A young construction-robotics company needs a rebar tying mobile manipulator: a machine that travels on a slab's reinforcement by itself and ties the crossings with wire. Tying is done bent double, thousands of times a slab, and crews are hard to find. The company wants its first robots on real sites this season, and will change them after what it learns there. It also wants to try other light tools on the same machine.

The robot works on mesh that is already laid but still loose. It must follow the bars, tie the crossings and get from lane to lane without being carried. Finished ties must not stand up in its way. It works in rain, dust and cement splash, near people. Four people lift it onto the slab, and a site hoist brings it up. The battery must be changeable on the slab, whatever position the machine has stopped in. A machine without drive power must still be recoverable by hand.

| Item | Target or limit |
|---|---|
| Volume | 50 a year |
| Mesh | ribbed bars of 8 to 12 mm at 200 mm pitch, both ways; lapped bars occur |
| Wire | 0.8 mm galvanised, on the 95 m spools that crews already buy |
| Working width | three neighbouring bars, 400 mm, from one stop |
| Pace | at most 6 s a tie along a lane, spool changes aside |
| Tool interface | ISO 9409-1-40-4-M6 |
| Payload | 3 kg on top of the tying tool |
| Mass | at most 80 kg |
| Chassis, with all that stands out | at most 800 mm long and 900 mm wide |
| Running time | 4 h a charge |
| Emergency stop | ISO 13849-1, category 3 |
| Cost to build | at most €25,000 |

---

**What the mesh allows**

The only firm ground is bars 200 mm apart. Wheels on a 400 mm track stand on two top bars with a third between them. The left wheels guide: their 28 mm groove takes two lapped 12 mm bars. The right wheels only carry: a 70 mm tread lets a 12 mm bar lie (70 − 12)/2 = 29 mm off its place. The flanges reach 7 mm below the treads, past the middle of a 12 mm bar. At 8 mm they would graze the cross bars of 8 mm mesh; so they clear them by 1 mm.

I take 66 kg for the machine and 3 kg for a tool, so the chassis carries 69 × 9.81 = 677 N.

**Changing lanes**

Tracks could bridge the gaps, but turning on them would drag about 0.5 × 677 = 340 N sideways over loose bars. Steered wheels would fall between the bars. So the robot steps: two legs lift it, a carriage moves it one lane, and the wheels come down on the next bars.

The carriage runs 110 mm to either side, which covers a 200 mm lane and 20 mm of error. The legs' shoes stand 170 mm from the middle, so at full shift the middle of the chassis is still 60 mm inside them. The stroke is 80 mm. On 12 mm mesh 25 mm of it brings the shoes down to the cross bars, and the remaining 55 mm lifts the flanges 48 mm over the top bars. The shoes are 14 mm high: 12 mm ones would let the foot frames down on to 12 mm top bars, and these keep them 2 mm clear. Each shoe is 108 mm long, less than the bar pitch, so a laser sensor finds a cross bar before the robot steps.

**One type of gear motor for three chassis axes**

Lifting is the hardest task. A 14 N m, 60 rpm motor with 20 and 40 teeth gives 14 × 2 × 0.9 = 25 N m on a cross shaft. Pinions of 15 mm pitch radius turn that into 1680 N, about 2.5 times the weight. The shaft drives both legs' racks, so they rise level.

The same motor and gears give 840 N for the shift and 27 N m on the rear axle. That is 27/0.07 = 390 N on the treads at 0.22 m/s, where a 10 % slope needs 68 N. Both are more than needed, but one motor and one gear ratio save parts and money. Travel and lift have brakes. A toothed belt drives the front axle.

The gears are 16MnCr5, case-hardened, since I estimate about 1060 MPa on their flanks at rated torque.

**An arm in front**

A two-axis gantry would be cheaper, but needs a frame 400 mm wide ahead of the nose and can't tilt a tool. Six axes can turn the jaws across a crossing's diagonal, fold a twist flat and serve other tools.

With the gun upright on a bar, the wrist centre is at 7 + 291 + 144 = 442 mm. The shoulder is at 433.5 mm, so nearly all of the 256 and 210 mm links' length is reach: 466 mm. A crossing 200 mm ahead of the first axis and 200 mm aside needs 283 mm.

**Three joint sizes**

Each joint has a frameless motor, a 100 to 1 strain wave set, a crossed roller bearing, a brake and two encoder rings round a hollow shaft. At 70 % efficiency the large motor gives 0.75 × 100 × 0.7 = 52 N m, the medium one 31 and the small one 10.

The 3 kg tool alone, with its weight at the flange, asks 3 × 9.81 × 0.61 = 18 N m of J2 at full reach. With gun and links I estimate 51 N m, so J2 is large, and J1 shares its module. J3 is medium and the wrist small. For an estimate, 51 is too close to 52: the loads of J2 and J3 have to be worked out from weighed parts before release.

The links are sand-cast A356, then bored. A pattern is affordable at 50 a year and a die isn't. Motor housings are 6061; the bearing rings and output flanges are 7075. At the joints keys and dowels carry the torque, and small screws hold the links on. At the splice in the upper arm the screws do both.

**Making the tie**

Two toothed wheels push the wire at 0.78 m/s into a jaw that curls it, and a guide holds the loop to a 25 mm radius. This clears two crossed 12 mm bars by about 11 mm. One tie takes 21 + 3.75 × 2π × 25 + 20 = 630 mm: three closed wraps and their ends.

A lead screw then lifts a yoke 6 mm. It closes two fingers round the wraps and turns the cutter. M6 thread at 0.2 N m and a quarter efficiency gives 0.2 × 2π/0.001 × 0.25 = 310 N. Thrust bearings take this, so the gearheads of hook and screw carry torque only. The hook turns about seven times on 12 mm bars while the arm lifts the gun, and the jaw folds the twist down. It must lie low: raised shoes pass only 13 mm over the bars.

Jaws and feed wheels are C45. They must be hardened, because the wire runs over them all day; that isn't in the model yet.

**Base plate, shell and rain**

A 10 mm 6061 plate carries everything, with rails and electrics above and axles below. The 9 kg battery lies 234 mm behind the middle and balances most of the arm, whose base is 297 mm ahead.

The cost limit decides the shell. An injection mould this large might cost €60,000, or €1,200 a robot over a year. Formed ABS, 3.5 mm thick, needs only simple forms. Wheel boxes, seam rails and gun shells are printed PA12, with no tools at all.

A rail stands 16 mm up behind the seam and turns water back. Two tubes drain the well round the arm.

**Power, stopping and cables**

The battery holds 48 × 20 = 960 Wh. The stop button's two channels drop two contactors in series, and the brakes close. Held down, a button in the tail lifts the arm's brakes from the battery, so that a stopped arm can be stood up by hand.

Power and bus pass through the hollow joints, the gun's and camera's leads through an outside conduit, and the carriage's cables through an energy chain.

**Assembly and service**

Rails, carriage and legs go on the base plate first, then posts, and both axles as one unit with the endless belt already on. Electrics, arm base, deck plate and shell follow, then the arm from its base outward, and the gun. The cover lifts off over the upright arm. The battery has its own hatch behind the arm, so it comes out with the cover in place. An arm that has stopped over the hatch is first moved aside with the brake button.

**Check against the brief**

The model that follows lacks safety-rated scanners, hand releases for the travel and lift brakes, and the lift's crank. They hold up its release.

- Mesh: the wheels take all bars and laps. Tying at a lap of 10 or 12 mm bars is missed: across the diagonal, bars and jaw thickness need 20√2 + 8.5 = 37 or 24√2 + 8.5 = 42 mm between jaw and guide, which leave about 35. These must open wider, or another angle be worked out. On 8 mm bars the flanges have only 1 mm to spare over the cross bars, and on 12 mm bars the foot frames only 2 mm over the top bars. Whether loose bars keep these gaps and stay in place is to be tested.
- Wire: met. A spool gives 95/0.63 = 150 ties, so it is changed often.
- Working width: met, 283 mm needed of 466.
- Pace: to be tested. Planned motions take 3.6 s, and rolling 200 mm takes 0.9 s.
- Tool interface: met, with four M6 on a 40 mm circle, 50 mm register, 25 mm pilot and 6 mm pin.
- Payload: missed for continuous holding with the hand level. I estimate 11 N m on J4 and 12 on J5 against 10 rated and 28 peak, so they hold it only briefly. The arm controller therefore shuts their brakes, good for 0.2 × 100 = 20 N m, whenever the hand stands still. How long they may move it so has to be worked out; if that is too short, they need the medium module.
- Mass: about 66 kg by estimate; to be weighed.
- Chassis: met, about 727 mm long over the breaker and 772 mm wide over the handles.
- Running time: to be tested; 4 h allows 240 W on average.
- Emergency stop: laid out for category 3, to be tested.
- Work near people: missed. The scanners that watch for people report to the computer, outside the stop circuit. Safety-rated ones must drop the contactors themselves; their room, stop field and price have to be worked out.
- Rain, dust and splash: to be tested. The belly is open round wheels and legs.
- Battery change: missed in one case. On its feet the robot could tip without the battery, so it must first be pushed over its bars and let down on to its wheels, with the crank asked for below. Whether a push turns the shift motor's gears before it tips the robot is to be tested. An arm that has stopped over the hatch must first be moved aside, which needs some charge for its brakes. With none left, a spare battery feeds them through the charging socket, with the breaker pulled. The lead for this comes with the robot. Its 10 A fuse bears the 0.7 A of the brakes and the converter's 24 × 6/(48 × 0.9) = 3.3 A.
- Recovery by hand: partly missed. With the feet up, the arm can be freed while the battery has some charge, and the robot can be carried, but the travel and lift brakes have no hand release. Both need one, the lift's with a crank that lets the robot down on to its wheels and draws up its feet. The crank must work with the cover on, which can't come off over a folded arm; a way to it past drives and battery has to be found.
- Lifting: four handles give four people about 66/4 = 17 kg each; the handles' strength has to be worked out. There are no lifting eyes, so a site hoist needs a platform; the buyer must be asked whether there is one. A label beside each handle forbids slings, which could slip off it.
- Low ties: to be tested.
- Cost: not costed; prices for all parts and work must be added up against the €25,000. Shared motors, cast links, formed shell and printed parts serve it.
- Volume: 50 a year suits these processes.
- On site this season: not shown; delivery times have to be asked for.

The main trade-off is balance on the feet. The arm stands ahead of them, and at full reach with 3 kg the robot would tip. The lift is therefore enabled only with the arm folded, where I estimate a righting moment 1.5 times what is needed. For a slope, with the carriage at full shift, it has still to be worked out. With the feet down, an arm freed by the brake button could still tip the robot. So before the lift may move, the arm controller stores that the feet are down, and it ignores the button until the leg switch has shown them up again.

design.py (build123d, millimetres) builds the pieces and their assembly, and ends with product, the parts list, where each made piece names the folder of its shop programs. Its other words: bodies: what moves as one, the first standing still; joins: how the copies of a body hold; joints: a tree, each at 0 in the pose drawn; stops: copies that meet at the end of a range; loops: pins that close a linkage; couples: gears, screws, belts and cables; rolls: how it runs on the floor; cables: drawn only; order: each copy with the way it comes from, and how far; show: about six seconds of the product at work; along: threaded on before the wire is fixed; yearly: how many are made in a year; spec: the ratings, loads, sizes and flows of such a product; drives: what moves each axis; tools: tool points with their payload. Part 1 of 6:

FILE: design.py
"""Rebar tying robot: a wheeled chassis that steps sideways on two legs, a six-axis arm and a tying gun."""
import functools
import math
from types import SimpleNamespace as Sizes

from build123d import *


UP = (Align.CENTER, Align.CENTER, Align.MIN)
DOWN = (Align.CENTER, Align.CENTER, Align.MAX)
CLEAR = {2: 2.4, 2.5: 2.9, 3: 3.4, 4: 4.5, 5: 5.5, 6: 6.6, 8: 9, 10: 11}  # ISO 273 clearance holes
PITCH = {2: 0.4, 2.5: 0.45, 3: 0.5, 4: 0.7, 5: 0.8, 6: 1, 8: 1.25, 10: 1.5, 12: 1.75}
HEAD = {2: 3.8, 2.5: 4.5, 3: 5.5, 4: 7, 5: 8.5, 6: 10, 8: 13, 10: 16}  # ISO 4762
SUNK_HEAD = 2.24  # ISO 10642: head over thread diameter
LEAD = 0.4  # lead-in of bores and spigots
SLIP, PIN_PLAY = 0.03, 0.02  # off a shaft that slips in, and off a bonded pin

# ---------------------------------------------------------------- shell
HALF_L, HALF_W = 338, 282
SKIRT_Z, SEAM_Z, DECK_Z, SHOULDER_Z, ROOF_Z = 58, 254, 280, 332, 366
SEAM_GAP, SEAL_T = 2.2, 3  # the cover squeezes the foam seal by a quarter
KEEL_X, CHIN_Z = 228, 95  # the tub's bottom rises from KEEL_X to CHIN_Z at both ends
TUB_DRAFT = 2.5
SHELL_WALL = 3.5
TUB_R, COVER_R = 12, 8
SHOULDER_Y, RIDGE_Y = 272, 200
ROOF_REAR, TAIL_X, TAIL_Z = -272, -333, 310
WELL_X, WELL_Y = -66, 158  # rim of the well that the arm folds into
WELL_FLOOR_X, WELL_FLOOR_Y = -30, 120
NOSE_X, NOSE_Y, CREASE_Z, CREASE_DROP, NOSE_CHIN_X, BROW = 376, 110, 198, 24, 358, 3
BELLY = (640, 490, 10)  # opening for wheels, legs and sensors: length, width, corner radius
PANEL_X, PANEL_TOP, PANEL_RIM, PANEL_R, PANEL_T = 318, 191, 8, 16, 2
TRIM_FROM, TRIM_TO, TRIM_Z, TRIM_H, NOTCH_Z = -78, 140, 183, 13, 175
NOSE_TRIM_H, NOSE_TRIM_RISE = 10, 13
# The pale strips on a cheek, above and below the seam: (from the nose's corner, over the seam)
BROW_TRIM, CHEEK_TRIM = [(2, 8), (62, 2), (122, 2), (50, 17), (2, 18)], [(80, -4), (110, -12), (164, -32), (164, -27), (128, -4)]
HANDLE_X, HANDLE_Z, HANDLE_D, HANDLE_OUT, HANDLE_THREAD = (208, -270), 228, 24, 104, 12
SLING_LABEL, SLING_LABEL_X = (40, 20, 0.4), 42  # beside each handle, toward the robot's middle
STOP_AT, START_AT, ANTENNA_AT, AERIAL_AT = (-76, 178), (-36, 179), (-82, 0), (-255, 182)
KEY_X, KEY_Y, MONITOR_X, MONITOR_Z = 314, -228, 285, 326
CONDUIT_AT, CONDUIT_D, EYE_OUT = (252, 62), 14, 28
# The cover lifts off over the upright arm; a plate stays under its opening, with the arm's seal and the conduit
OPENING, OPENING_X, DECK_PLATE, SEAL_W = (170, 160, 15), 265, (190, 208, 4), 3.5
DECK_PLATE_Z = DECK_Z - SHELL_WALL - SEAM_GAP - DECK_PLATE[2]
COLLAR_D, O_RING, O_GROOVE_W = 83, (77, 2), 2.6
DECK_BORE, O_LEAD, O_LEAD_ANGLE = 80.3, 1.4, 20  # the plate goes down over the greased O-ring on a lead-in to ISO 3601-2; the groove lies above it
# The plate lies under the well's floor. Two tubes drain it, past the base plate's front edge and out through the belly
DRAIN_X, DRAIN_Y, DRAIN_D, DRAIN_BORE, DRAIN_FLARE, DRAIN_L, DRAIN_HOLE = 338, 68, 12, 9, 15, 165, 12.5
TAIL_FITTINGS, TAIL_ROW = {"Charging socket": (190, 22), "Obstacle sensor": (150, 18), "Brake release": (-150, 16), "Breaker": (-190, 22)}, 205  # y and thread, and their height
# A rail that is bonded into the tub's rim stands up behind the seam: it turns water back, centres the cover and takes its screws
SEAM_RAIL_L, SEAM_RAIL_T, SEAM_RAIL_Z, UPSTAND_TOP, UPSTAND_PLAY, SEAM_BOSS, INSERT = 320, 5, 241, 270, 0.6, (10, 8), (5, 6)
SEAM_SCREW_Z, SEAM_SCREWS_X, SEAM_SCREW_Y, SEAM_SCREW_CHEEK = 262, (80, 240), 130, 145
# The battery's hatch runs from the roof down over the tail. Its gasket is squeezed by a third, down to the flanges of the well nuts
HATCH_FRONT, HATCH_Y, HATCH_TAIL, HATCH_T, HATCH_GAP, HATCH_R, HATCH_SEAL_T = -120, 156, 72, 2, 1.6, 10, 2.5
HATCHWAY, HATCHWAY_X, WELL_NUT = (182, 268, 8), -230, (8, 12, 11)  # the opening under it; a well nut's hole, length and flange
HATCH_SCREW_X, HATCH_SCREW_Y, HATCH_SCREW_TAIL = (-129, -142), 146, 54
ROOF_CLIPS, CLIP_DROP = [(-82, 40), (-82, 90), (-88, 138)], 5.5  # they hold the antenna's lead under the roof, over the energy chain

# ---------------------------------------------------------------- chassis, all of it
TREAD_D, FLANGE_D, FLANGE_T, TRACK = 140, 154, 6, 400
GROOVE_W, TREAD_W, RIM_BORE = 28, 70, 120
AXLE_X, AXLE_Z, AXLE_D, WHEEL_SEAT = 225, FLANGE_D / 2, 20, 15  # the wheels are clamped on a shoulder of 100 mm2
GUIDE_HUB_Y, GUIDE_WEB_Y = 172, 192  # the guide wheel's bore runs between these
SUPPORT_HUB_Y, SUPPORT_WEB_Y = -(TRACK - TREAD_W) / 2 + FLANGE_T, -195
WHEEL_HUB_D, WHEEL_HUB_FLANGE, WHEEL_HUB_BOLTS = 26, (52, 5), 41  # a steel hub takes the key and the clamping force in a support wheel
SUPPORT_END_Y = SUPPORT_WEB_Y - WHEEL_HUB_FLANGE[1]
BLOCK_Y = (-100, 145)  # places of the pillow blocks, UCP204
PILLOW_BLOCK_H = 33.3  # shaft height
PILLOW_BLOCK_L = 127  # length of the foot
PILLOW_BLOCK_A = 38  # width of the foot
PILLOW_BLOCK_E = 95  # bolt spacing
PILLOW_BLOCK_HOLE = 13  # bolt slot width
PILLOW_BLOCK_SLOT = 18  # bolt slot length
PILLOW_BLOCK_G = 14  # foot thickness at the bolts
PILLOW_BLOCK_TOP = 65  # height in all
PILLOW_BLOCK_BODY = 26  # width of the housing round the bearing
PILLOW_BLOCK_BORE = 20  # shaft diameter
PILLOW_BLOCK_SEAT = 47  # ball seat of the insert
PILLOW_BLOCK_B = 31  # inner ring's length
PILLOW_BLOCK_SHORT = 12.7  # inner ring from the middle to its short end
PILLOW_BLOCK_BO = 17  # insert's outer ring width
PILLOW_BLOCK_RIM = 28.2  # inner ring's outside
PILLOW_BLOCK_GRUB = 6  # two grub screws, 120 degrees apart
PILLOW_BLOCK_KEY = 3  # hexagon key for them
PILLOW_BLOCK_END = 4.8  # grub screws from the long end
BLOCK_PIN, BLOCK_PINS = (5, 16), [(33, -12), (-33, 12)]  # two dowels in each foot fix the gears' centres and square the axles
PLATE = (644, 536, 10)
PLATE_Z = AXLE_Z + PILLOW_BLOCK_H
PLATE_TOP = PLATE_Z + PLATE[2]
BELT_Y, BELT_W, BELT_T, PULLEY_D = -147, 15, 1.75, 46.6  # HTD 5M, 30 teeth
IDLER_X, IDLER_Z, IDLER_D, HANGER_Y, HANGER = 172, 48, 26, -132, (28, 8)
MODULE, PINION_TEETH, GEAR_TEETH, FACE_W, HUB_L, BACKLASH = 1.5, 20, 40, 12, 9, 0.1
PINION_HUB, GEAR_HUB = 24, 34
CENTRES = MODULE * (PINION_TEETH + GEAR_TEETH) / 2
MOTOR_SQ, MOTOR_PILOT, MOTOR_BOLTS, MOTOR_SHAFT, MOTOR_L, BRAKE_L = 60, 50, 70, 14, 108, 32  # 60 mm servo flange
MOTOR_NM, MOTOR_RPM = 14, 60
BRACKET_Y, BRACKET_SCREWS = 62, (-AXLE_X - 80, -AXLE_X + 5)
RAIL_H, RAIL_W, RAIL_PITCH, GUIDE_H, GUIDE_W, GUIDE_L, GUIDE_HOLES, GUIDE_THREAD = 15, 15, 60, 28, 34, 61.4, 26, 5  # profile rail 15
RAIL_X, RAIL_L, GUIDE_Y, SHIFT = 70, 400, 50, 110  # 220 mm from stop to stop: a lane that is 10 mm wide of its pitch, from the far side of the groove
CARRIAGE = (180, 192, 8)
CARRIAGE_Z = PLATE_TOP + GUIDE_H
RACK_W, RACK_H = 15, 20
RACK_LINE = RACK_H - MODULE
SHIFT_RACK_X, SHIFT_RACK_L, SHIFT_RACK_SCREWS = -38, 250, (-100, 0, 100)
SHAFT_Y, SHAFT_Z, SHAFT_D = 62, PLATE_TOP + RACK_LINE + MODULE * GEAR_TEETH / 2, 20
UPRIGHT_T, UPRIGHT_FROM, UPRIGHT_TO, UPRIGHT_SCREWS, TIES = 10, 126, 248, (-88, -25, 25, 88), [(-22, 229), (22, 229)]
UPRIGHT_X = CARRIAGE[0] / 2
GEAR_X = UPRIGHT_X + UPRIGHT_T + 0.5
LEG_X, LEG_T, LEG_Y, LEG_FROM, LEG_TO = UPRIGHT_X + UPRIGHT_T + GUIDE_H, 8, (-24, 48), 56, 273
LIFT, LEG_GUIDE_Z, LEG_RAIL_Z, LEG_RAIL_L, LEG_RACK_Z, LEG_RACK_L, LEG_RACK_SCREWS = 80, 153, 197, 150, 208, 116, (-40, 40)
LEG_RACK_Y = SHAFT_Y - MODULE * PINION_TEETH / 2 - RACK_LINE  # the rack's back
# A bar on each upright, beside the guide block, reaches into a notch in the leg's edge and ends the stroke both ways
LEG_STOP, LEG_STOP_Y, LEG_STOP_SCREWS, LEG_NOTCH, LEG_NOTCH_R = (10, 40, GUIDE_H + LEG_T), -23, (-13, 13), 12, 5.5
FOOT_Z, FOOT_TUBE, FOOT_L, FOOT_X = 34, 20, 420, (50, 138)
SHOE, SHOE_Y = 14, 170  # the shoes reach between the top bars and stand on two cross bars, which a sensor has found; a side step stays 60 mm inside them
LUG, LUG_HOLES = (60, 40, 8), (-18, 18)
LEG_MID = sum(LEG_Y) / 2
BUFFER_D, BUFFER_H, BUFFER_X, STOP_BLOCK, STOP_BLOCK_SCREWS = 25, 10, 38, (24, 26, 20), (-7, 7)  # a block under the carriage strikes the buffers on their axis
POST_D, TUB_POSTS, FRONT_POSTS, REAR_POSTS = 14, [(x, y) for x in (-170, 170) for y in (-255, 255)], [(238, -92), (238, 92)], [(-250, -146), (-250, 146)]
HANDLE_POST, HANDLE_POST_Y = (36, 20, 124), 258
PEDESTAL_X, PEDESTAL_Y, PEDESTAL_L, PEDESTAL_T, PEDESTAL_SCREWS = 276, 60, 84, 10, (-30, 30)
BATTERY, BATTERY_X = (166, 230, 195), -234
SENSOR_D, LANDING_X, CROSS_BAR_SENSOR, HOME_SENSOR, LEG_SENSOR, SENSOR_GAP, FLAG_D, FLAG_L = 12, 311, (-300, 150), (15, 88), (21, 205), 1.5, 6, 24
LINE_SENSOR, LASER_LINE = (16, 44, 14), 80  # a landing sensor's head, and its line across the bar, which is longer than the widest tread
# Two scanners hang under opposite corners of the tub; each looks along an end and a side, just under the skirt
SCANNER_AT, SCANNER, SCANNER_Z, SCANNER_BOLTS, SCANNER_POST_Y, SCANNER_ARM_T, SCANNER_LEAD_HOLE = (312, 259), (36, 34), 72, 24, 231, 3, 8
WHEEL_SLOT_L, GUIDE_SLOT_W, SUPPORT_SLOT_W = FLANGE_D - 8, GROOVE_W + 2 * FLANGE_T + 8, TREAD_W + 2 * FLANGE_T + 6
BOX_H, BOX_WALL, BOX_LUG, BOX_SCREWS = 38, 2, (9, 3), [(81, 17), (-81, -17)]  # a box over each wheel keeps what it throws up out of the electrics
GUARD_X, GUARD_Y, GUARD_LOW, GUARD_LUG_OUT = (-292, -188), 97.5, 41, 6  # the pan round the travel gears
CHAIN_X, CHAIN_R, CHAIN_END, CHAIN_SCREWS, CHAIN_MOVING_Y, CHAIN_POST_Y, CHAIN_POST_T = -100, 35, (24, 30, 15), (-8, 8), 60, 228, 12  # energy chain to the carriage
RELAY_BOARD, RELAY_BOARD_AT, RELAY_BOARD_HOLES, STANDOFF_H = (132, 46), (81, -243), (122, 36), 8
SENSOR_PLUGS = ["Rear scanner", "Obstacle", "Cross bar", "Rear left", "Rear right", "Home", "Legs", "Front left", "Front right", "Front scanner"]
RELAY_PLUGS = {"Supply": (-52, 17), "Safety relay": (-40, 17), "Computer": (37, 16), **{name: (11 * (k - 4.5), -17) for k, name in enumerate(SENSOR_PLUGS)}}
# Boxes on the base plate: length, width, height, and their places (x, y, turned by)
UNITS = {"Servo drive": ((118, 34, 76), [(165, -79, 90), (165, 75, 90), (205, -79, 90)]), "Converter": ((100, 34, 30), [(205, 75, 90)]),
         "Computer": ((86, 62, 104), [(285, 120, 90)]), "Contactor": ((48, 40, 56), [(-102, -243, 0), (285, -112, 90)]), "Safety relay": ((60, 36, 50), [(-26, -243, 0)]),
         "Radio": ((90, 44, 26), [(-25, 243, 0)]), "Terminal block": ((90, 30, 32), [(90, 243, 0)])}

# ---------------------------------------------------------------- arm
ARM_X, ARM_Z = 297, 193
SHOULDER_H, UPPER_ARM, FOREARM, WRIST = 240.5, 256, 210, 144
POSE = dict(J1=25, J2=24, J3=124, J4=0, J5=32, J6=0)
LIMIT = dict(J1=178, J2=130, J3=135, J4=178, J5=128, J6=360)
SPEED = dict(J1=180, J2=180, J3=225, J4=225, J5=225, J6=225)
FOOT_D, FOOT_T, FOOT_BOLTS = 107, 8, 94
LINK_WALL, CORE_STOCK = 3.5, 2
JOINT_GAP, BARREL_PLAY = 1, 0.06  # housings and flanges lie in the links' bores with H7/f7
CAP_H, CAP_WALL, CAP_R, CAP_SEAT, CAP_RIM = 8, 2, 6, 3, 1.2
GASKET_T, GASKET_ROOM, GAP_SEAL = 1, 0.7, (3, 6.2, 1.5)  # gap seal: bore and outside over the link's bore, thickness
SEAT_L, SEAT_DEPTH, BAND_W = 15, 1.2, 3  # the seat of a hoop and its two rubber bands
SOCKET, SOCKET_FLOOR = 11, 5  # how far an output flange enters a link's tube, and the floor that it stops on
WEB_T, WEB_RECESS, WEB_SCREWS, PIN_ANGLE, PIN_OUT = 4, 1, (60, 120, 240, 300), 180, 4  # a driven barrel is screwed and pinned to its flange through a web
ROUND_SCREWS, BARREL_SCREWS = range(30, 360, 60), (90, 150, 210, 270)  # radial M3 screws
TOOL_FLANGE_D, BUTTON_ANGLE, BUTTON_Z, BUTTON_STEM = 58, -66, -11.5, 6
TOOL_BOLTS, TOOL_PILOT, TOOL_REGISTER, TOOL_PIN = 40, 25, (50, 6), 6  # ISO 9409-1-40-4-M6
# Inside of a joint
RATIO = 100
FRONT_WALL, REAR_T, SPIGOT, REGISTER, HOUSING_ROW, FLANGE_ROW = 2.5, 3, 1, 0.8, 4.5, 3.5
SPLIT, COLLAR_T, COLLAR_STEP = 9, 1.5, 2  # a motor housing lies so deep in its barrel, with its collar on a step
FRONT_BEARING, REAR_BEARING, FRONT_SEAT, REAR_SEAT, BEARING_BOSS = (15, 21, 4), (12, 21, 5), -4.5, 3, 24.5
BOSS_T, DIAPHRAGM, SHIM_T = 6.5, 5.4, 0.2  # the flexspline's boss, how far its diaphragm lies under the bearing, and the friction shim on it
NOSE_PILOT, CLAMP_PLAY, LIP, SEAL_H, HUB_SEAL = 1.2, 0.2, 4.5, 4, (8, 14, 3)  # the rings stand CLAMP_PLAY apart, so that their screws clamp the bearing
CABLE_TUBE, CABLE_BORE, SHAFT_BORE, SLOT_W, SLOT_DEPTH = 8, 6, 9, 7, 5.5
BRAKE_D, BRAKE_H, BRAKE_PLATE, BRAKE_DISC, BRAKE_HUB, SHAFT_TAIL = 50, 9, 1, (39, 1.8), (16, 3), 4.2
ENCODER_FACE, READER = -6.6, (9, 31, 2)
BOARD_D, BOARD_T, BOARD_BOLTS, BOARD_GAP, BOARD_BORE, BOARD_FLAT = 50, 1.6, 45, 2.5, 10, 20
BOARD_PLUGS = {"In": (-1, 17.5), "Out": (-1, -17.5), "Bus in": (-14, 13), "Bus out": (-14, -13), "Motor": (15, 0), "Brake": (12.5, -13), "Encoder": (12.5, 13)}
BOARD_SCREWS, PLATE_SCREWS, BRAKE_SCREWS = (60, 180, 300), (90, 210, 330), (30, 150, 270)
BRAKE_PILOT, BRAKE_HEAD_Z, BOARD_THREAD = (22, 26, 0.9), -7, 5  # a spigot centres the brake and its own screws hold it; the board is screwed to the brake
CAM_FLAT, BRAKE_FLAT = 6, 5.5  # flats of the rotor shaft, from its axis
LEAD_NOTCH = 4  # in the rear plate, for the motor's leads


def joint_size(name, **given):
    """One size of joint module. z = 0 is the motor housing's front face, and the output lies toward +z."""
    s = Sizes(name=name, **given)
    s.d, s.tube, s.barrel, s.register = s.ring + 1, s.ring + 10, s.ring + 12, s.pitch + 4
    s.web_bolts, s.web_hole, s.recess = s.d - 17, s.d - 33, s.boss_bolts - 4
    s.race = s.cup + s.roller[2]
    s.face = s.race + LIP + 0.5 + s.flange
    s.head_z, s.boss_head_z = s.bolt_l - 4.5, s.race + 1.5
    s.bolt_angles = range(15, 360, 360 // s.bolt_count)
    s.stack_z = -(FRONT_WALL + 0.5 + s.turns)
    s.end = s.stack_z - s.stack - s.turns - 0.5 - SPIGOT
    s.key_z = (s.end - COLLAR_T) / 2
    s.brake_z = s.end - REAR_T
    s.board_z = s.brake_z - BRAKE_H - BOARD_GAP
    s.mouth_z = s.face - SOCKET - JOINT_GAP  # where the tube of a roll joint ends
    return s


# Long-cup strain wave sets. The motor gives the rated torque through a gear that passes on 70 per cent.
# The brake holds one and a half to two times that, and slips under the gear's peak. key: width, length, depth in the housing, depth in the link
LARGE = joint_size("Large", gear=20, ring=70, spline=7.5, pitch=50.8, cup=29, boss=35, gear_grams=280, bolts=63, bolt_count=12, bolt_l=45, boss_bolts=22, boss_bolt=4, roller=(30, 55, 10), seal=(37, 47),
                   flange=8, web_bolt=5, key=(4, 20, 2.5, 1.8), stator=60, stack=15, turns=4.5, air=43, rotor=33, motor_nm=0.75, amps=5, brake_nm=0.8, rated=52, peak=107, shift=3)
MEDIUM = joint_size("Medium", gear=17, ring=60, spline=6.5, pitch=43.2, cup=26.5, boss=29, gear_grams=150, bolts=53, bolt_count=12, bolt_l=40, boss_bolts=18, boss_bolt=4, roller=(25, 41, 8), seal=(30, 37),
                    flange=7, web_bolt=4, key=(4, 20, 2.5, 1.8), stator=50, stack=15, turns=4, air=35, rotor=26, motor_nm=0.45, amps=3.5, brake_nm=0.5, rated=31, peak=70, shift=6)
SMALL = joint_size("Small", gear=14, ring=50, spline=6, pitch=35.6, cup=23.5, boss=24, gear_grams=90, bolts=44, bolt_count=6, bolt_l=35, boss_bolts=14.5, boss_bolt=3, roller=(20, 36, 8), seal=(25, 32),
                   flange=7, web_bolt=3, key=(3, 16, 1.8, 1.4), stator=40, stack=12, turns=3.5, air=25.5, rotor=17, motor_nm=0.15, amps=1.5, brake_nm=0.2, rated=10, peak=28, shift=4)


def link_size(name, barrel, holds, tube, mouth, seat, length, rows):
    """A cast link. X runs from its pitch axis to the tube's mouth, Y along that axis toward its cap.
    holds: the barrel takes a motor housing, else an output flange. mouth: what the tube takes. seat: it carries a hoop.
    rows: the neck's outline as (x, y from, y to, half height, fullness)."""
    k = Sizes(name=name, barrel=barrel, holds=holds, tube=tube, mouth=mouth, seat=seat, length=length, rows=rows)
    k.stop = SPLIT - barrel.shift if holds else barrel.shift + barrel.face - SPLIT  # the housing's front face, or the flange's
    k.y0, k.y1 = (-barrel.shift, k.stop + 5.5 - barrel.board_z) if holds else (barrel.shift + JOINT_GAP, k.stop + WEB_T + WEB_RECESS)
    k.depth = tube.mouth_z - tube.board_z + 4 if mouth == "housing" else SOCKET
    k.throat = {"flange": tube.web_hole, "housing": tube.d - 12, "sleeve": tube.d - 2 * CORE_STOCK}[mouth]  # cored, behind the mouth's bore
    k.tube_row = length - (tube.mouth_z + HOUSING_ROW if mouth == "housing" else SOCKET - FLANGE_ROW)
    return k


SHOULDER_LINK = link_size("Shoulder", LARGE, True, LARGE, "flange", True, 110, [(0, -1, 52, 35, 4), (26, -1, 52, 32, 3.6), (46, -1, 51, 28, 3), (64, -10, 47, 30, 2.5), (81, -32, 42, 37, 2.1), (93, -40, 40, 40, 2)])
UPPER_ROOT = link_size("Upper arm root", LARGE, False, MEDIUM, "sleeve", False, 141, [(0, 6, 49, 35, 4), (26, 6, 49, 32, 3.6), (48, 6, 48, 26, 3), (66, -4, 43, 27, 2.5), (82, -27, 38, 32, 2.1), (94, -35, 35, 35, 2)])
UPPER_HEAD = link_size("Upper arm head", MEDIUM, True, MEDIUM, "sleeve", True, 114, [(0, -4, 48, 30, 4), (22, -4, 48, 27, 3.6), (44, 7, 47, 20, 2.6), (66, 5, 44, 20, 2.2), (84, -18, 38, 28, 2.1), (98, -35, 35, 35, 2)])
FOREARM_LINK = link_size("Forearm", MEDIUM, False, SMALL, "housing", False, 127, [(0, 9, 46.5, 30, 4), (22, 9, 46.5, 27, 3.6), (36, 9, 45, 22, 3), (44, -8, 41, 24, 2.4), (51, -26, 35, 29, 2.1), (58, -30, 30, 30, 2)])
WRIST_LINK = link_size("Wrist", SMALL, True, SMALL, "flange", True, 82, [(0, -2, 45, 26, 4), (18, -2, 45, 23, 3.6), (35, 1, 44, 18, 2.8), (50, -1, 39, 18, 2.3), (60, -18, 33, 25, 2.1), (67, -30, 30, 30, 2)])
HAND_LINK = link_size("Hand", SMALL, False, SMALL, "housing", True, 123, [(0, 7, 41.5, 26, 4), (18, 7, 41.5, 23, 3.6), (31, 7, 41, 21, 3), (40, -9, 38, 25, 2.4), (47, -26, 34, 29, 2.1), (54, -30, 30, 30, 2)])
BASE_H = SHOULDER_H - SHOULDER_LINK.length - JOINT_GAP
TOOL_FLANGE_H = WRIST - HAND_LINK.length - JOINT_GAP

# Frames of the joints: z runs along the next link
AT_J1 = Location((ARM_X, 0, ARM_Z)) * Rot(0, 0, POSE["J1"])
AT_J2 = AT_J1 * Pos(0, 0, SHOULDER_H) * Rot(0, POSE["J2"], 0)
AT_J3 = AT_J2 * Pos(0, 0, UPPER_ARM) * Rot(0, POSE["J3"], 0)
AT_J4 = AT_J3 * Pos(0, 0, FOREARM) * Rot(0, 0, POSE["J4"])
AT_J5 = AT_J4 * Rot(0, POSE["J5"], 0)
AT_J6 = AT_J5 * Pos(0, 0, WRIST) * Rot(0, 0, POSE["J6"])

# ---------------------------------------------------------------- tool: z = 0 on the flange, the jaws toward -z, the curling jaw toward -y
TOOL_PLATE, TOOL_PLATE_X, PILOT_H, CRADLE_SCREWS = (84, 92, 10), 10, 2.5, (-39, 39)
GUN_X, GUN_W, GUN_D, GUN_R, GUN_WALL = 12, 52, 90, 12, 2.5
GUN_TOP, GUN_TAPER, GUN_END, GUN_END_W = -102, -236, -278, 42
CRADLE_T, CRADLE_W, CRADLE_END, GLAND_AT = 8, 108, -193, (33, -27)
CRADLE_X = GUN_X - GUN_W / 2 - CRADLE_T / 2
PEG_D, PEGS = 6, [(y, -185) for y in (-25, 25)]  # locate the gun on the cradle
CLAMP_Z, CLAMP_T, CLAMP_L, CLAMP_GAP, CLAMP_Y = -174, 10, 62, 0.5, GUN_D / 2 + 4.5
SHIELD, SHIELD_X, SHIELD_Z, SHIELD_SCREWS = (46, 98, 3), -21, -144, (-20, 36)
CAMERA, CAMERA_Y, CAMERA_Z, CAMERA_GAP, CAMERA_SCREWS = (22, 60, 98), -28, -139, 22, (-22.5, 22.5)
SWITCH_AT, DIAL_AT, SIGHT_Z = (-8, -198), (-8, -222), -124
# Inside of the gun; x = 0 is the plane of the wire
SPOOL_D, SPOOL_W, SPOOL_Z, SPOOL_PIN, CASE_TOP, CASE_W, TONGUE = 72, 26, -58, 8, -14, 44, 12
CASE_ROOF_Y = -24  # the roof over the spool ends here, where it is still 2 thick
SPOOL_GAP, PLUNGER, PLUNGER_Z, FINGER_NOTCH = 0.8, (6, 8), SPOOL_Z - 15, 15  # a sprung ball drags on the spool's flange: 2 N of pull on the wire
WIRE_D, WIRE_Y, WIRE_TUBE, WIRE_BORE, BELL = 0.8, -26, 4, 1.5, 3.4
FEED_MOTOR = Sizes(d=22, length=50, shaft=4, hexagon=0, out=21, pilot=8, bolts=17, screw=2.5, rpm=850, nm=0.2)
GRIP_MOTOR = Sizes(d=22, length=50, shaft=5, hexagon=4, out=8, pilot=10, bolts=17, screw=2.5, rpm=850, nm=0.2)
TWIST_MOTOR = Sizes(d=28, length=72, shaft=6, hexagon=5, out=9, pilot=16, bolts=22, screw=3, rpm=900, nm=0.5)
MOTOR_PILOT_H = 2
FEED_Z, FEED_TEETH, FEED_W, FEED_HUB = -128, 18, 7, 7.2
FEED_HUB_D, FEED_FINGER, FEED_PINCH, SHAFT_FLAT = 11, 3.2, 0.3, 0.5  # the finger gives 240 N a mm, so the wheels grip with 70 N
FEED_GROOVE = (FEED_TEETH - WIRE_D + FEED_PINCH, 1.2)  # diameter, width
FEED_X, FEED_PLATE_W, FEED_PLATE_T, FEED_PLATE_Y, FEED_PLATE_SCREWS = FEED_TEETH / 2, 40, 6, WIRE_Y + 7, (FEED_Z - 23, FEED_Z - 32)
BELL_Z, SADDLE_Z = FEED_Z - 8, FEED_Z - 16
NOSE_BLOCK, NOSE_BLOCK_Z, NOSE_BLOCK_Y, NOSE_SCREWS = (32, 78, 33), -234, -2, [(-30, -245), (18, -259)]
TWIST_PLATE_Y, TWIST_PLATE_T, MOTOR_PLATE_T, PLATE_HOLES = (-20, 39), 13, 6, [(x, y) for x in (-13, 13) for y in (-15, 14)]
TWIST_PLATE_TOP = NOSE_BLOCK_Z + TWIST_PLATE_T
MOTOR_PLATE_TOP = TWIST_PLATE_TOP + MOTOR_PLATE_T
# Hook and lead screw each have a collar between a thrust ball bearing, which takes the grip's force, and a washer. The two plates shut them in,
# and their hexagon sockets float on the motors' shafts, so that the gearheads bear torque only
HOOK_BEARING, SCREW_BEARING, THRUST_WASHER, SCREW_WASHER, BEARING_WASHER = (8, 16, 5), (6, 14, 5), (10.2, 15.8, 1), (8.2, 13.8, 1), 1.5
THRUST_FLOOR, END_PLAY, SPINDLE_NECK, SPINDLE_TOP, SOCKET_PLAY = NOSE_BLOCK_Z + 2.5, 0.05, 8, MOTOR_PLATE_TOP - MOTOR_PILOT_H - 0.5, 0.05
HOOK_COLLAR = (15, THRUST_FLOOR + THRUST_WASHER[2] + END_PLAY, TWIST_PLATE_TOP - HOOK_BEARING[2])  # diameter, underside, top
SCREW_COLLAR = (13.5, THRUST_FLOOR + SCREW_BEARING[2], TWIST_PLATE_TOP - SCREW_WASHER[2] - END_PLAY)
# The hook: a spindle with two fingers. A sleeve turns with it, and a yoke lifts the sleeve by GRIP, which closes the fingers and works the cutter
HOOK_D, HOME_FLAT, HOME_TURN, HOME_SWITCH, HOME_Z = 10, 1.5, 10, (4, 15), sum(HOOK_COLLAR[1:]) / 2
HOOK_END, PIVOT_Z, HOOK_PIN, FORK_W, FORK_TOP = -270, -266, 3, 4.2, -248.5
GRIP, CAM_FROM, CAM_OFFSET, FINGER_T = 6, 6, 3.2, 2  # the sleeve's pin starts CAM_FROM over the pivot, in a slot that passes CAM_OFFSET beside it
FINGER_OPEN = math.degrees(math.asin(CAM_OFFSET / CAM_FROM) - math.asin(CAM_OFFSET / (CAM_FROM + GRIP)))
EYE_DOWN, EYE, EYE_EASE, CLAW_OVER, FINGER_L = 13.5, (3, 6.4), 0.4, 1.4, 20  # shut, the fingers leave an eye 3 wide; four strands need 1.9, so none is pinched
YOKE_W, YOKE_H, YOKE_Y, YOKE_TAIL, YOKE_PLAY, GRIP_Y, RODS, ROD_D = 20, 12, (-21, 17.5, 31.5), 10.4, 0.3, 26, [(-5.8, 13.5), (5.8, 13.5)], 4
YOKE_Z = NOSE_BLOCK_Z - GRIP - YOKE_H  # the floor of the nose block
LEAD_SCREW, LEAD_SCREW_END = 6, YOKE_Z + 1
SLEEVE_D, SLEEVE_NECK, NECK_Z, BUSH = 16, 13, (YOKE_Z + 3.6, YOKE_Z + 8.9), (16, 18, 15)
CHEEK_T, JAW_SLOT, GUIDE_CORE_T, GUARD_T, GUARD_Z = 3, 2, 3, 1.5, -291  # the guards stop on the top bar
JAW_HALF, GUIDE_HALF = JAW_SLOT / 2 + CHEEK_T, GUIDE_CORE_T / 2 + CHEEK_T
JAW_SEAT, GUIDE_SEAT, SEAT_R = (-20, YOKE_Z + 0.5), (21, YOKE_Z - 3), 4  # y and z of the corners of the jaws' seats
JAW_SCREWS, CHEEK_SCREW, GUIDE_SCREWS = [(-37, -257), (-31.5, -262.5)], (-35, -299), [(26, -262), (33, -262)]
JAW_SHOULDER, JAW_MOUTH, JAW_TIP, GUIDE_TIP, FUNNEL_D = -269, -11.5, 7, -318, 3
JAW_FLARE, GUIDE_FLARE, FLARE_ANGLE = 1.5, 2, 30  # of the cheeks' inner edges: 5 and 7 mm wide at the mouth
# The wire is bent between the jaw's outer wall and a tongue inside it, and springs back to a radius of 26; the guide holds it to LOOP_R.
# The loop clears two ribbed 12 mm bars by 11 mm
CURL_Z, CURL_R, JAW_SWEEP, TONGUE_SWEEP, TONGUE_T, RAMP_R, RAMP_SWEEP, LOOP_R, JAW_INSIDE, GUIDE_INSIDE, GUIDE_SWEEP = -306.5, 20.5, 45, 15, 1.5, 50, 32, 25, 19.5, 20, 50
CURL_CENTRE, LOOP_CENTRE = Vector(WIRE_Y - WIRE_BORE / 2 + CURL_R, CURL_Z), Vector(WIRE_Y + LOOP_R, CURL_Z + 2.3)
# The cutter lies in the jaw, at the root of the curl and just above the top bar: a notched pin that a link from the yoke turns in a bush
DIE_D, DIE_Z, DIE_HOLE, DIE_EXIT, DIE_FLAT, DIE_SCREW_X, DIE_LEAD_OUT = 8, -288, 1.2, 2, 0.5, 1.5, (0.5, 4)  # the channel under the die: widened by, over
BLADE_D, BLADE_NOTCH, BLADE_EDGE, BLADE_ARM, LEVER_W, LEVER_T, LEVER_X = 5, 3, 0.7, 10, 7, 2.8, JAW_HALF + 0.1
CUTTER_LINK, LINK_X, LINK_Y, LINK_SLOT = (41, 6, 3), LEVER_X + LEVER_T + 0.1, -17, (4, 10)  # centres, width, thickness; its inner face; its slot: width, centres
# One tie: the wire from the cutter round to the eye, three closed wraps, and a tip past the eye; in degrees of the feed wheels
WRAPS, TIE_TIP = 3, 20
TIE_FEED = round((DIE_Z + BLADE_D / 2 - CURL_Z + (WRAPS + 0.75) * 2 * math.pi * LOOP_R + TIE_TIP) * 360 / (math.pi * FEED_GROOVE[0]))
TIE_TURNS = 7  # on 12 mm bars, and 9 on 8 mm ones: the hook turns until its current shows the torque that the dial sets
DRIVER_UNIT, DRIVER_UNIT_AT = (30, 22, 10), (17, 11, FEED_Z)


# ---------------------------------------------------------------- features that many pieces share
def half_section(*corners):
    """The outline of a turned piece from (diameter, z) corners; a third number chamfers that corner."""
    points = [Vector(c[0] / 2, c[1]) for c in corners]
    outline = []
    for k, corner in enumerate(corners):
        beside = points[k - 1], points[(k + 1) % len(points)]
        outline += [points[k] + (p - points[k]).normalized() * corner[2] for p in beside] if len(corner) > 2 else [points[k]]
    with BuildSketch(Plane.XZ) as sketch:
        with BuildLine():
            Polyline(*outline, close=True)
        make_face()
    return sketch.sketch


def drilled(d, depth):
    Cylinder(d / 2, depth, align=DOWN, mode=Mode.SUBTRACT)


def bored(d, depth):
    """A bore with its lead-in."""
    drilled(d, depth)
    Cone(d / 2, d / 2 + LEAD, LEAD, align=DOWN, mode=Mode.SUBTRACT)


def tapped(d, depth):
    """A blind thread, drilled two pitches deeper."""
    drilled(d, depth)
    drilled(d - PITCH[d], depth + 2 * PITCH[d])


def countersunk(d, depth, sunk=0.0):
    """The hole of an ISO 10642 screw whose head lies that far under the face."""
    with Locations((0, 0, sunk)):
        CounterSinkHole(CLEAR[d] / 2, SUNK_HEAD * d / 2 + 2 * sunk, depth + sunk, 90)


def on_circle(d, z, angles, flip=False):
    """Places on a bolt circle; flip: they face -z."""
    return [Rot(0, 0, a) * Pos(d / 2, 0, z) * Rot(180 * flip, 0, 0) for a in angles]


def radial(d, z, angles):
    """Places round a cylinder that face outward."""
    return [Rot(0, 0, a) * Pos(d / 2, 0, z) * Rot(0, 90, 0) for a in angles]


def facing(at, way, x=None):
    return Location(Plane(at, x, way) if x else Plane(at, z_dir=way))


def spot(frame, x=0, y=0, z=0):
    return (frame * Pos(x, y, z)).position


def grid(xs, ys):
    return [(x, y) for x in xs for y in ys]


def either(v):
    return (-v, v)


SIX, FOUR = range(0, 360, 60), range(45, 360, 90)


def gear_outline(module, teeth, backlash=BACKLASH):
    """Involute teeth of 20 degrees, the first on +x."""
    pitch = module * teeth / 2
    base, tip, root = pitch * math.cos(math.radians(20)), pitch + module, pitch - 1.25 * module
    involute = lambda r: math.tan(a := math.acos(min(base / r, 1))) - a
    half = lambda r: (math.pi * module / 2 - backlash) / (2 * pitch) + involute(pitch) - involute(r)
    start = max(base, root)
    radii = [start + (tip - start) * f for f in (0, 0.15, 0.4, 0.7, 1)]
    at = lambda r, a: (r * math.cos(a), r * math.sin(a))
    with BuildSketch() as outline:
        with BuildLine():
            for k in range(teeth):
                a, step = 2 * math.pi * k / teeth, 2 * math.pi / teeth
                for side in (-1, 1):
                    Spline(*[at(r, a + side * half(r)) for r in radii])
                    if root < start:
                        Line(at(root, a + side * half(start)), at(start, a + side * half(start)))
                ThreePointArc(at(tip, a - half(tip)), at(tip, a), at(tip, a + half(tip)))
                ThreePointArc(at(root, a + half(start)), at(root, a + step / 2), at(root, a + step - half(start)))
        make_face()
    return outline.sketch


KEYS = {14: (5, 3, 2.3), 15: (5, 3, 2.3), 20: (6, 3.5, 2.8)}  # DIN 6885: width, depth in the shaft, depth in the hub


def hub_keyway(bore):
    with Locations((bore / 4 + KEYS[bore][2] / 2, 0, 0)):
        Box(bore / 2 + KEYS[bore][2], KEYS[bore][0], 200, mode=Mode.SUBTRACT)


def key_seat(d, z):
    """The floor of a keyway on +x of a shaft along z."""
    return Plane((d / 2 - KEYS[d][1], 0, z), (0, 0, 1), (1, 0, 0))


def key_outline(d, z, length):
    with BuildSketch(key_seat(d, z)) as slot:
        SlotOverall(length, KEYS[d][0])
    return slot.sketch


# ---------------------------------------------------------------- shell
def facet(a, b, c, inside):
    """The plane through three corners, facing away from a point inside."""
    a, b, c = Vector(a), Vector(b), Vector(c)
    normal = (b - a).cross(c - a).normalized()
    return Plane(a, z_dir=normal if normal.dot(a - Vector(inside)) > 0 else -normal)


def faceted(corners, inside, inset, cut):
    """The block behind the plane cut and behind the facets through these corners and their mirror images in y, moved in by inset."""
    with BuildPart() as block:
        Box(1600, 1600, 1600)
        for three in corners:
            plane = facet(*three, inside).offset(-inset)
            split(bisect_by=plane, keep=Keep.BOTTOM)
            if abs(plane.z_dir.Y) > 1e-6:
                split(bisect_by=facet(*[(x, -y, z) for x, y, z in three], inside).offset(-inset), keep=Keep.BOTTOM)
        split(bisect_by=cut, keep=Keep.BOTTOM)
    return block.part


def level(z):
    return [(0, 0, z), (1, 0, z), (0, 1, z)]


def along_x(a, b):
    """The facet along x through two (y, z) points."""
    return [(0, *a), (1, *a), (0, *b)]


def along_y(a, b):
    return [(a[0], 0, a[1]), (a[0], 1, a[1]), (b[0], 0, b[1])]


def drawn_in(z):
    """How far the tub's draft has drawn its walls in at that height."""
    return (SEAM_Z - z) * math.tan(math.radians(TUB_DRAFT))


NOSE_TOP, CORNER_TOP, CREASE = (NOSE_X, NOSE_Y, SEAM_Z), (HALF_L, HALF_W, SEAM_Z), (NOSE_X - drawn_in(CREASE_Z), NOSE_Y, CREASE_Z)
BROW_TOP = (NOSE_X - BROW, NOSE_Y, DECK_Z)
FLANK = along_x((HALF_W, SEAM_Z), (SHOULDER_Y, SHOULDER_Z))
COVER_WALLS = [FLANK, along_y((-HALF_L, SEAM_Z), (TAIL_X, TAIL_Z)), along_y(NOSE_TOP[::2], BROW_TOP[::2]), [NOSE_TOP, CORNER_TOP, BROW_TOP]]
POD_SLOPE, WELL_SLOPE = along_x((RIDGE_Y, ROOF_Z), (SHOULDER_Y, SHOULDER_Z)), along_x((WELL_Y, ROOF_Z), (WELL_FLOOR_Y, DECK_Z))


@functools.cache
def tub_form(inset=0.0, top=SEAM_Z - SEAM_GAP):
    low, crease_z = drawn_in(CHIN_Z), CREASE_Z - CREASE_DROP
    walls = [along_x((HALF_W, SEAM_Z), (HALF_W - low, CHIN_Z)), level(SKIRT_Z), along_y((-HALF_L, SEAM_Z), (low - HALF_L, CHIN_Z)),
             along_y(NOSE_TOP[::2], CREASE[::2]), [NOSE_TOP, CORNER_TOP, CREASE], along_y(CREASE[::2], (NOSE_CHIN_X, CHIN_Z)),
             [CREASE, (NOSE_CHIN_X, NOSE_Y, CHIN_Z), (HALF_L - drawn_in(crease_z), HALF_W, crease_z)],
             *[along_y((end * KEEL_X, SKIRT_Z), (end * HALF_L, CHIN_Z)) for end in (1, -1)]]
    with BuildPart() as form:
        add(faceted(walls, (0, 0, 200), inset, Plane.XY.offset(top)))
        fillet([e for e in form.edges() if e.center().Z < top - 0.01], TUB_R - inset)
    return form.part


@functools.cache
def cover_form(bottom=SEAM_Z):
    flanks = [*COVER_WALLS, POD_SLOPE, level(ROOF_Z), along_y((TAIL_X, TAIL_Z), (ROOF_REAR, ROOF_Z))]
    well = [WELL_SLOPE, along_y((WELL_X, ROOF_Z), (WELL_FLOOR_X, DECK_Z)), level(DECK_Z)]
    with BuildPart() as form:
        add(faceted(flanks, (0, 0, 300), 0, Plane((0, 0, bottom), z_dir=(0, 0, -1))))
        add(faceted(well, (500, 0, ROOF_Z), 0, Plane.XY.offset(2 * ROOF_Z)), mode=Mode.SUBTRACT)
        fillet([e for e in form.edges() if e.center().Z > bottom + 0.01], COVER_R)
    return form.part


def cover_room(bottom=SEAM_Z):
    """The room under the cover: the shape of its forming tool."""
    return offset(cover_form(bottom - SHELL_WALL), -SHELL_WALL)


def on_slope(slope, x, y=None, z=None, side=1, outward=1):
    """A place on a facet along x, facing out of the cover."""
    (_, y0, z0), _, (_, y1, z1) = slope
    f = (y - y0) / (y1 - y0) if z is None else (z - z0) / (z1 - z0)
    return facing((x, side * (y0 + f * (y1 - y0)), z0 + f * (z1 - z0)), (0, outward * side * (z0 - z1), abs(y1 - y0)), (1, 0, 0))


def on_side(side, x=0, z=0):
    """A place on the tub's left (1) or right (-1) wall; its y runs up the wall, and its z toward -y."""
    return Pos(0, side * HALF_W, SEAM_Z) * Rot(90 - side * TUB_DRAFT, 0, 0) * Pos(x, z - SEAM_Z, 0)


def on_cheek(side, third):
    """A place at the nose's corner, on the facet through that third corner; its x runs along the seam."""
    start, corner, third = (Vector(x, side * y, z) for x, y, z in (NOSE_TOP, CORNER_TOP, third))
    return facing(start, facet(start, corner, third, (0, 0, SEAM_Z)).z_dir * side, corner - start)


KEY_PLACE, MONITOR_PLACE = on_slope(POD_SLOPE, KEY_X, y=-KEY_Y, side=-1), on_slope(WELL_SLOPE, MONITOR_X, z=MONITOR_Z, outward=-1)
TAIL_PLACES = {name: (Pos(-HALF_L, 0, SEAM_Z) * Rot(0, -TUB_DRAFT, 0) * Pos(0, y, TAIL_ROW - SEAM_Z) * Rot(0, -90, 0), thread) for name, (y, thread) in TAIL_FITTINGS.items()}
# Panel holes of the cover: place and thread of what sits there
COVER_FITTINGS = {"Stop button": (Pos(*STOP_AT, ROOF_Z), 22), "Start button": (Pos(*START_AT, ROOF_Z), 16), "Antenna": (Pos(*ANTENNA_AT, ROOF_Z), 12),
                  "Aerial": (Pos(*AERIAL_AT, ROOF_Z), 12), "Key switch": (KEY_PLACE, 16), "Monitoring camera": (MONITOR_PLACE, 16)}
COVER_SCREWS = [*[Pos(x, y, DECK_Z) for x, y in FRONT_POSTS], *[Pos(x, y, ROOF_Z) for x, y in REAR_POSTS]]
TAIL_LEAN = math.degrees(math.atan2(TAIL_X + HALF_L, TAIL_Z - SEAM_Z))
SEAM_SCREWS = [at for side in (-1, 1) for at in (
    *[on_slope(FLANK, end * x, z=SEAM_SCREW_Z, side=side, outward=-1) for end, x in grid((-1, 1), SEAM_SCREWS_X)],
    Pos(-HALF_L, 0, SEAM_Z) * Rot(0, TAIL_LEAN, 0) * Pos(0, side * SEAM_SCREW_Y, SEAM_SCREW_Z - SEAM_Z) * Rot(0, -90, 0),
    on_cheek(side, BROW_TOP) * Pos(SEAM_SCREW_CHEEK, SEAM_SCREW_Z - SEAM_Z) * Rot(90 - side * 90, 0, 0))]
ROOF_FALL = math.degrees(math.atan2(ROOF_Z - TAIL_Z, ROOF_REAR - TAIL_X))
ROOF_BEND = Pos(ROOF_REAR + COVER_R * math.tan(math.radians(ROOF_FALL / 2)), 0, ROOF_Z - COVER_R)  # the axis of the roof's rear edge
ON_TAIL = ROOF_BEND * Rot(0, -ROOF_FALL, 0) * Pos(0, 0, COVER_R)  # where the slope begins; -x runs down it
HATCH_SCREWS = [Pos(HATCH_SCREW_X[0], 0, ROOF_Z), *[at * Pos(0, y) for at in (Pos(HATCH_SCREW_X[1], 0, ROOF_Z), ON_TAIL * Pos(-HATCH_SCREW_TAIL, 0)) for y in either(HATCH_SCREW_Y)]]
CORNERS = (Rot(0, 0, 0), Rot(0, 0, 180))  # front left and rear right
CHIN_RISE = math.degrees(math.atan2(CHIN_Z - SKIRT_Z, HALF_L - KEEL_X))
SCANNER_LEADS = [at * Pos(*SCANNER_AT, SKIRT_Z + (SCANNER_AT[0] - KEEL_X) * math.tan(math.radians(CHIN_RISE))) * Rot(0, 180 - CHIN_RISE, 0) for at in CORNERS]


def make_tub():
    with BuildPart() as tub:
        add(tub_form())
        add(tub_form(SHELL_WALL, SEAM_Z), mode=Mode.SUBTRACT)
        with BuildSketch():
            RectangleRounded(*BELLY)
        extrude(amount=PLATE_Z, mode=Mode.SUBTRACT)
        with Locations(*[Pos(x, y, SKIRT_Z) * Rot(180, 0, 0) for x, y in TUB_POSTS]):
            drilled(CLEAR[6], 2 * SHELL_WALL)
        with Locations(*[facing((x, side * (HALF_W + 1), HANDLE_Z), (0, side, 0)) for x, side in grid(HANDLE_X, (1, -1))]):
            drilled(HANDLE_D + 1, 8)
        for place, thread in TAIL_PLACES.values():
            with Locations(place):
                drilled(thread + 0.5, 2 * SHELL_WALL)
        with Locations(*SCANNER_LEADS):
            drilled(SCANNER_LEAD_HOLE, 2 * SHELL_WALL)
    return tub.part


def opening(z, wider=0.0):
    with BuildSketch(Plane.XY.offset(z)) as outline:
        with Locations((OPENING_X, 0)):
            RectangleRounded(OPENING[0] + 2 * wider, OPENING[1] + 2 * wider, OPENING[2] + wider)
    return outline.sketch


def make_deck_plate(bore=DECK_BORE):
    with BuildPart() as plate:
        with BuildSketch():
            with Locations((OPENING_X, 0)):
                RectangleRounded(*DECK_PLATE[:2], 15)
            for d, spots in ((bore, [(ARM_X, 0)]), (22.5, [CONDUIT_AT]), (CLEAR[6], FRONT_POSTS)):
                with Locations(*spots):
                    Circle(d / 2, mode=Mode.SUBTRACT)
        extrude(amount=DECK_PLATE[2])
        with Locations((ARM_X, 0, 0)):
            Cone(bore / 2 + O_LEAD * math.tan(math.radians(O_LEAD_ANGLE)), bore / 2, O_LEAD, align=UP, mode=Mode.SUBTRACT)
        with Locations(*[(DRAIN_X, y, DECK_PLATE[2]) for y in either(DRAIN_Y)]):
            CounterSinkHole(DRAIN_HOLE / 2, DRAIN_FLARE / 2, DECK_PLATE[2], 90)
    return plate.part


def make_deck_seal():
    with BuildPart() as seal:
        extrude(opening(0, 0.5 + SEAL_W) - opening(0, 0.5), SEAL_T, dir=(0, 0, 1))
    return seal.part

def make_cover():
    room = cover_room(SEAM_Z - 2)
    with BuildPart() as cover:
        add(cover_form())
        add(room, mode=Mode.SUBTRACT)
        extrude(opening(DECK_Z), 2 * SHELL_WALL, both=True, mode=Mode.SUBTRACT)
        for place, thread in COVER_FITTINGS.values():
            with Locations(place):
                drilled(thread + 0.5, 2 * SHELL_WALL)
        extrude(hatchway(), ROOF_Z, mode=Mode.SUBTRACT)
        for d, places in ((CLEAR[6], COVER_SCREWS), (CLEAR[4], SEAM_SCREWS), (WELL_NUT[0], HATCH_SCREWS)):
            with Locations(*places):
                drilled(d, 2 * SHELL_WALL)
    return cover.part


def hatchway(wider=0.0):
    with BuildSketch(Plane.XY.offset(DECK_Z)) as outline:
        with Locations((HATCHWAY_X, 0)):
            RectangleRounded(HATCHWAY[0] + 2 * wider, HATCHWAY[1] + 2 * wider, HATCHWAY[2] + wider)
    return outline.sketch


def roof_layer(low, high):
    """The hatch's section between two heights over the cover."""
    points = [[Vector(p.X, p.Z) for p in (Vector(HATCH_FRONT, 0, ROOF_Z + over), *[spot(ROOF_BEND * Rot(0, -a, 0), z=COVER_R + over) for a in (0, ROOF_FALL / 2, ROOF_FALL)],
                                          spot(ON_TAIL, -HATCH_TAIL, 0, over))] for over in (low, high)]
    with BuildSketch(Plane.XZ) as layer:
        with BuildLine():
            for front, *bend, tail in points:
                Line(front, bend[0])
                ThreePointArc(*bend)
                Line(bend[-1], tail)
            for end in (0, -1):
                Line(points[0][end], points[1][end])
        make_face()
    return layer.sketch


def make_hatch():
    top = HATCH_GAP + HATCH_T
    with BuildPart() as hatch:
        extrude(roof_layer(HATCH_GAP, top), HATCH_Y, both=True)
        fillet([e for e in hatch.edges() if abs(e.length - HATCH_T) < 0.01 and abs(e.center().X - ROOF_REAR) > HATCH_R], HATCH_R)
        for d, places in ((CLEAR[6], COVER_SCREWS[2:]), (CLEAR[4] + 0.5, HATCH_SCREWS)):
            with Locations(*[at * Pos(0, 0, top) for at in places]):
                drilled(d, HATCH_T)
    return hatch.part


def make_hatch_seal():
    with BuildPart() as seal:
        extrude(hatchway(0.5 + SEAL_W) - hatchway(0.5), ROOF_Z, dir=(0, 0, 1))
        extrude(roof_layer(HATCH_GAP - HATCH_SEAL_T, HATCH_GAP), HATCH_Y, both=True, mode=Mode.INTERSECT)
    return seal.part


def upstand_form(inset):
    """The room behind the cover's walls, from the tub's rim up."""
    with BuildPart() as form:
        add(faceted(COVER_WALLS, (0, 0, SEAM_Z), inset, Plane((0, 0, SEAM_Z - SEAM_GAP), z_dir=(0, 0, -1))))
        split(bisect_by=Plane.XY.offset(UPSTAND_TOP), keep=Keep.BOTTOM)
        fillet(form.edges().filter_by_position(Axis.Z, SEAM_Z, UPSTAND_TOP - 1), TUB_R - inset)
    return form.part


def seam_rail(start, end, side):
    """The length of the rail between these two x, on the left (1) or right (-1) side."""
    with BuildPart() as rail:
        for inset, mode in ((SHELL_WALL, Mode.ADD), (SHELL_WALL + SEAM_RAIL_T, Mode.SUBTRACT)):
            add([tub_form(inset), upstand_form(inset + UPSTAND_PLAY)], mode=mode)
        with Locations(*[at * Pos(0, 0, -SHELL_WALL) for at in SEAM_SCREWS]):
            Cylinder(SEAM_BOSS[0] / 2, SEAM_BOSS[1], align=DOWN)
            drilled(INSERT[0], INSERT[1] + 1)
        with Locations(((start + end) / 2, side * (HALF_W / 2 + 0.1), SEAM_RAIL_Z)):  # the joints are filled with the adhesive
            Box(end - start - 0.2, HALF_W, ROOF_Z - SEAM_RAIL_Z, align=UP, mode=Mode.INTERSECT)
    return rail.part


def make_seam_rail_front_left():
    return seam_rail(SEAM_RAIL_L, NOSE_X, 1)


def make_seam_rail_front_right():
    return seam_rail(SEAM_RAIL_L, NOSE_X, -1)


def make_seam_rail_side():
    return seam_rail(0, SEAM_RAIL_L, 1)


def make_seam_rail_rear_left():
    return seam_rail(-HALF_L, -SEAM_RAIL_L, 1)


def make_seam_rail_rear_right():
    return seam_rail(-HALF_L, -SEAM_RAIL_L, -1)


def make_seam_seal():
    rim = [tub_form(inset).faces().sort_by(Axis.Z)[-1] for inset in (0, SHELL_WALL)]
    with BuildPart() as seal:
        extrude(rim[0] - rim[1], SEAL_T, dir=(0, 0, 1))
    return seal.part


def make_side_panel():
    low, chin = SKIRT_Z + PANEL_RIM + 2, CHIN_Z + PANEL_RIM
    with BuildPart() as panel:
        with BuildSketch() as outline:
            Polygon((-KEEL_X, low), (KEEL_X, low), (PANEL_X, chin), (PANEL_X, PANEL_TOP), (TRIM_TO + 22, PANEL_TOP), (TRIM_TO + 6, NOTCH_Z),
                    (TRIM_FROM + 8, NOTCH_Z), (TRIM_FROM - 8, PANEL_TOP), (-PANEL_X, PANEL_TOP), (-PANEL_X, chin), align=None)
            fillet(outline.vertices(), PANEL_R)
        extrude(amount=PANEL_T / 2, both=True)
    return panel.part


def make_side_trim():
    half = (TRIM_TO - TRIM_FROM) / 2
    with BuildPart() as trim:
        with BuildSketch() as outline:
            Polygon((TRIM_H - half, 0), (half, 0), (half + TRIM_H, TRIM_H), (-half, TRIM_H), align=None)
            fillet(outline.vertices(), 1.5)
        extrude(amount=PANEL_T / 2, both=True)
    return trim.part


def make_nose_trim():
    with BuildPart() as trim:
        with BuildSketch():
            RectangleRounded(2 * NOSE_Y - 4, NOSE_TRIM_H, 1.5)
        extrude(amount=PANEL_T / 2, both=True)
    return trim.part


def make_strip(corners):
    with BuildPart() as trim:
        with BuildSketch() as outline:
            Polygon(*corners, align=None)
            fillet(outline.vertices(), 1)
        extrude(amount=PANEL_T / 2, both=True)
    return trim.part


def make_brow_trim():
    return make_strip(BROW_TRIM)


def make_cheek_trim():
    return make_strip(CHEEK_TRIM)


def make_sling_label():
    with BuildPart() as label:
        with BuildSketch():
            RectangleRounded(*SLING_LABEL[:2], 2)
        extrude(amount=SLING_LABEL[2] / 2, both=True)
    return label.part


def make_handle():
    length = HALF_W + HANDLE_OUT - HANDLE_POST_Y - HANDLE_POST[1] / 2
    with BuildPart() as handle:
        revolve(half_section((0, -18), (HANDLE_THREAD, -18, 1.2), (HANDLE_THREAD, -4), (9.4, -4), (9.4, 0), (HANDLE_D, 0, LEAD), (HANDLE_D, length, 2), (0, length)), Axis.Z)
        with Locations(*radial(HANDLE_D, 5.5, [90])):
            drilled(5, HANDLE_D)  # for a tommy bar, inside the shell
    return handle.part


# ---------------------------------------------------------------- arm: links and covers
def section(x, y0, y1, high, n):
    """A link's outline across X: n = 2 is an ellipse, 4 nearly square."""
    points = []
    for k in range(20):
        c, s = math.cos(k * math.pi / 10), math.sin(k * math.pi / 10)
        r = (abs(c) ** n + abs(s) ** n) ** (1 / n)
        points.append(Vector(x, (y0 + y1) / 2 + (y1 - y0) / 2 * c / r, high * s / r))
    return Wire([Edge.make_spline(points, periodic=True, parameters=list(range(21)))])


def even(rows, step):
    """Rows at even steps, on curves that pass through the given ones and never overshoot them."""
    spans = [b[0] - a[0] for a, b in zip(rows, rows[1:])]
    rates = [[(v - u) / h for u, v in zip(a, b)] for a, b, h in zip(rows, rows[1:], spans)]
    slopes = [rates[0], *([2 * p * q / (p + q) if p * q > 0 else 0 for p, q in zip(a, b)] for a, b in zip(rates, rates[1:])), rates[-1]]
    count, out = round(sum(spans) / step), []
    for i in range(count + 1):
        x = rows[0][0] + i * sum(spans) / count
        k = max(j for j in range(len(spans)) if rows[j][0] <= x + 1e-9)
        t, h = (x - rows[k][0]) / spans[k], spans[k]
        out.append([(1 + 2 * t) * (1 - t) ** 2 * a + t * (1 - t) ** 2 * h * p + t * t * (3 - 2 * t) * b + t * t * (t - 1) * h * q for a, b, p, q in zip(rows[k], rows[k + 1], slopes[k], slopes[k + 1])])
    return out


def neck(link, wall=0.0):
    """A link's neck and tube, from the pitch axis to its machining stock past the mouth; with a wall, the room inside."""
    rows = even([*link.rows, (link.length + CORE_STOCK, *link.rows[-1][1:])], 5)
    slope = lambda k, i: min(max(abs(rows[j][i] - rows[k][i]) for j in (max(k - 1, 0), min(k + 1, len(rows) - 1))) / 5, 2.8)
    return Solid.make_loft([section(r[0], *(r[i] + way * wall * math.hypot(1, slope(k, i)) for i, way in ((1, 1), (2, -1), (3, -1))), r[4]) for k, r in enumerate(rows)])


def at_mouth(link):
    """The tube's mouth: z points out of it, x toward the cap."""
    return facing((link.length, 0, 0), (1, 0, 0), (0, 1, 0))


def at_barrel(link, y, way=1):
    """A place on the pitch axis: x points along the link."""
    return facing((0, y, 0), (0, way, 0), (1, 0, 0))


def neck_room(link):
    """The room in the neck as cast. It ends at the boss that is bored for the tube's mouth, or at the floor that a flange stops on."""
    floor = SOCKET_FLOOR if link.mouth == "flange" else 3
    with BuildPart() as room:
        add(neck(link, LINK_WALL))
        split(bisect_by=Plane.YZ.offset(link.length - link.depth - floor), keep=Keep.BOTTOM)
        with Locations(at_mouth(link) * Pos(0, 0, CORE_STOCK)):
            Cylinder(link.tube.d / 2 - CORE_STOCK, link.depth, align=DOWN)
            Cylinder(link.throat / 2, link.depth + CORE_STOCK + floor, align=DOWN)
    return room.part


def tube_screws(link):
    d = link.tube.tube - 2 * SEAT_DEPTH * (link.seat and link.mouth != "housing")
    return [at_mouth(link) * at * Rot(0, 0, 30) for at in radial(d, link.tube_row - link.length, ROUND_SCREWS)]
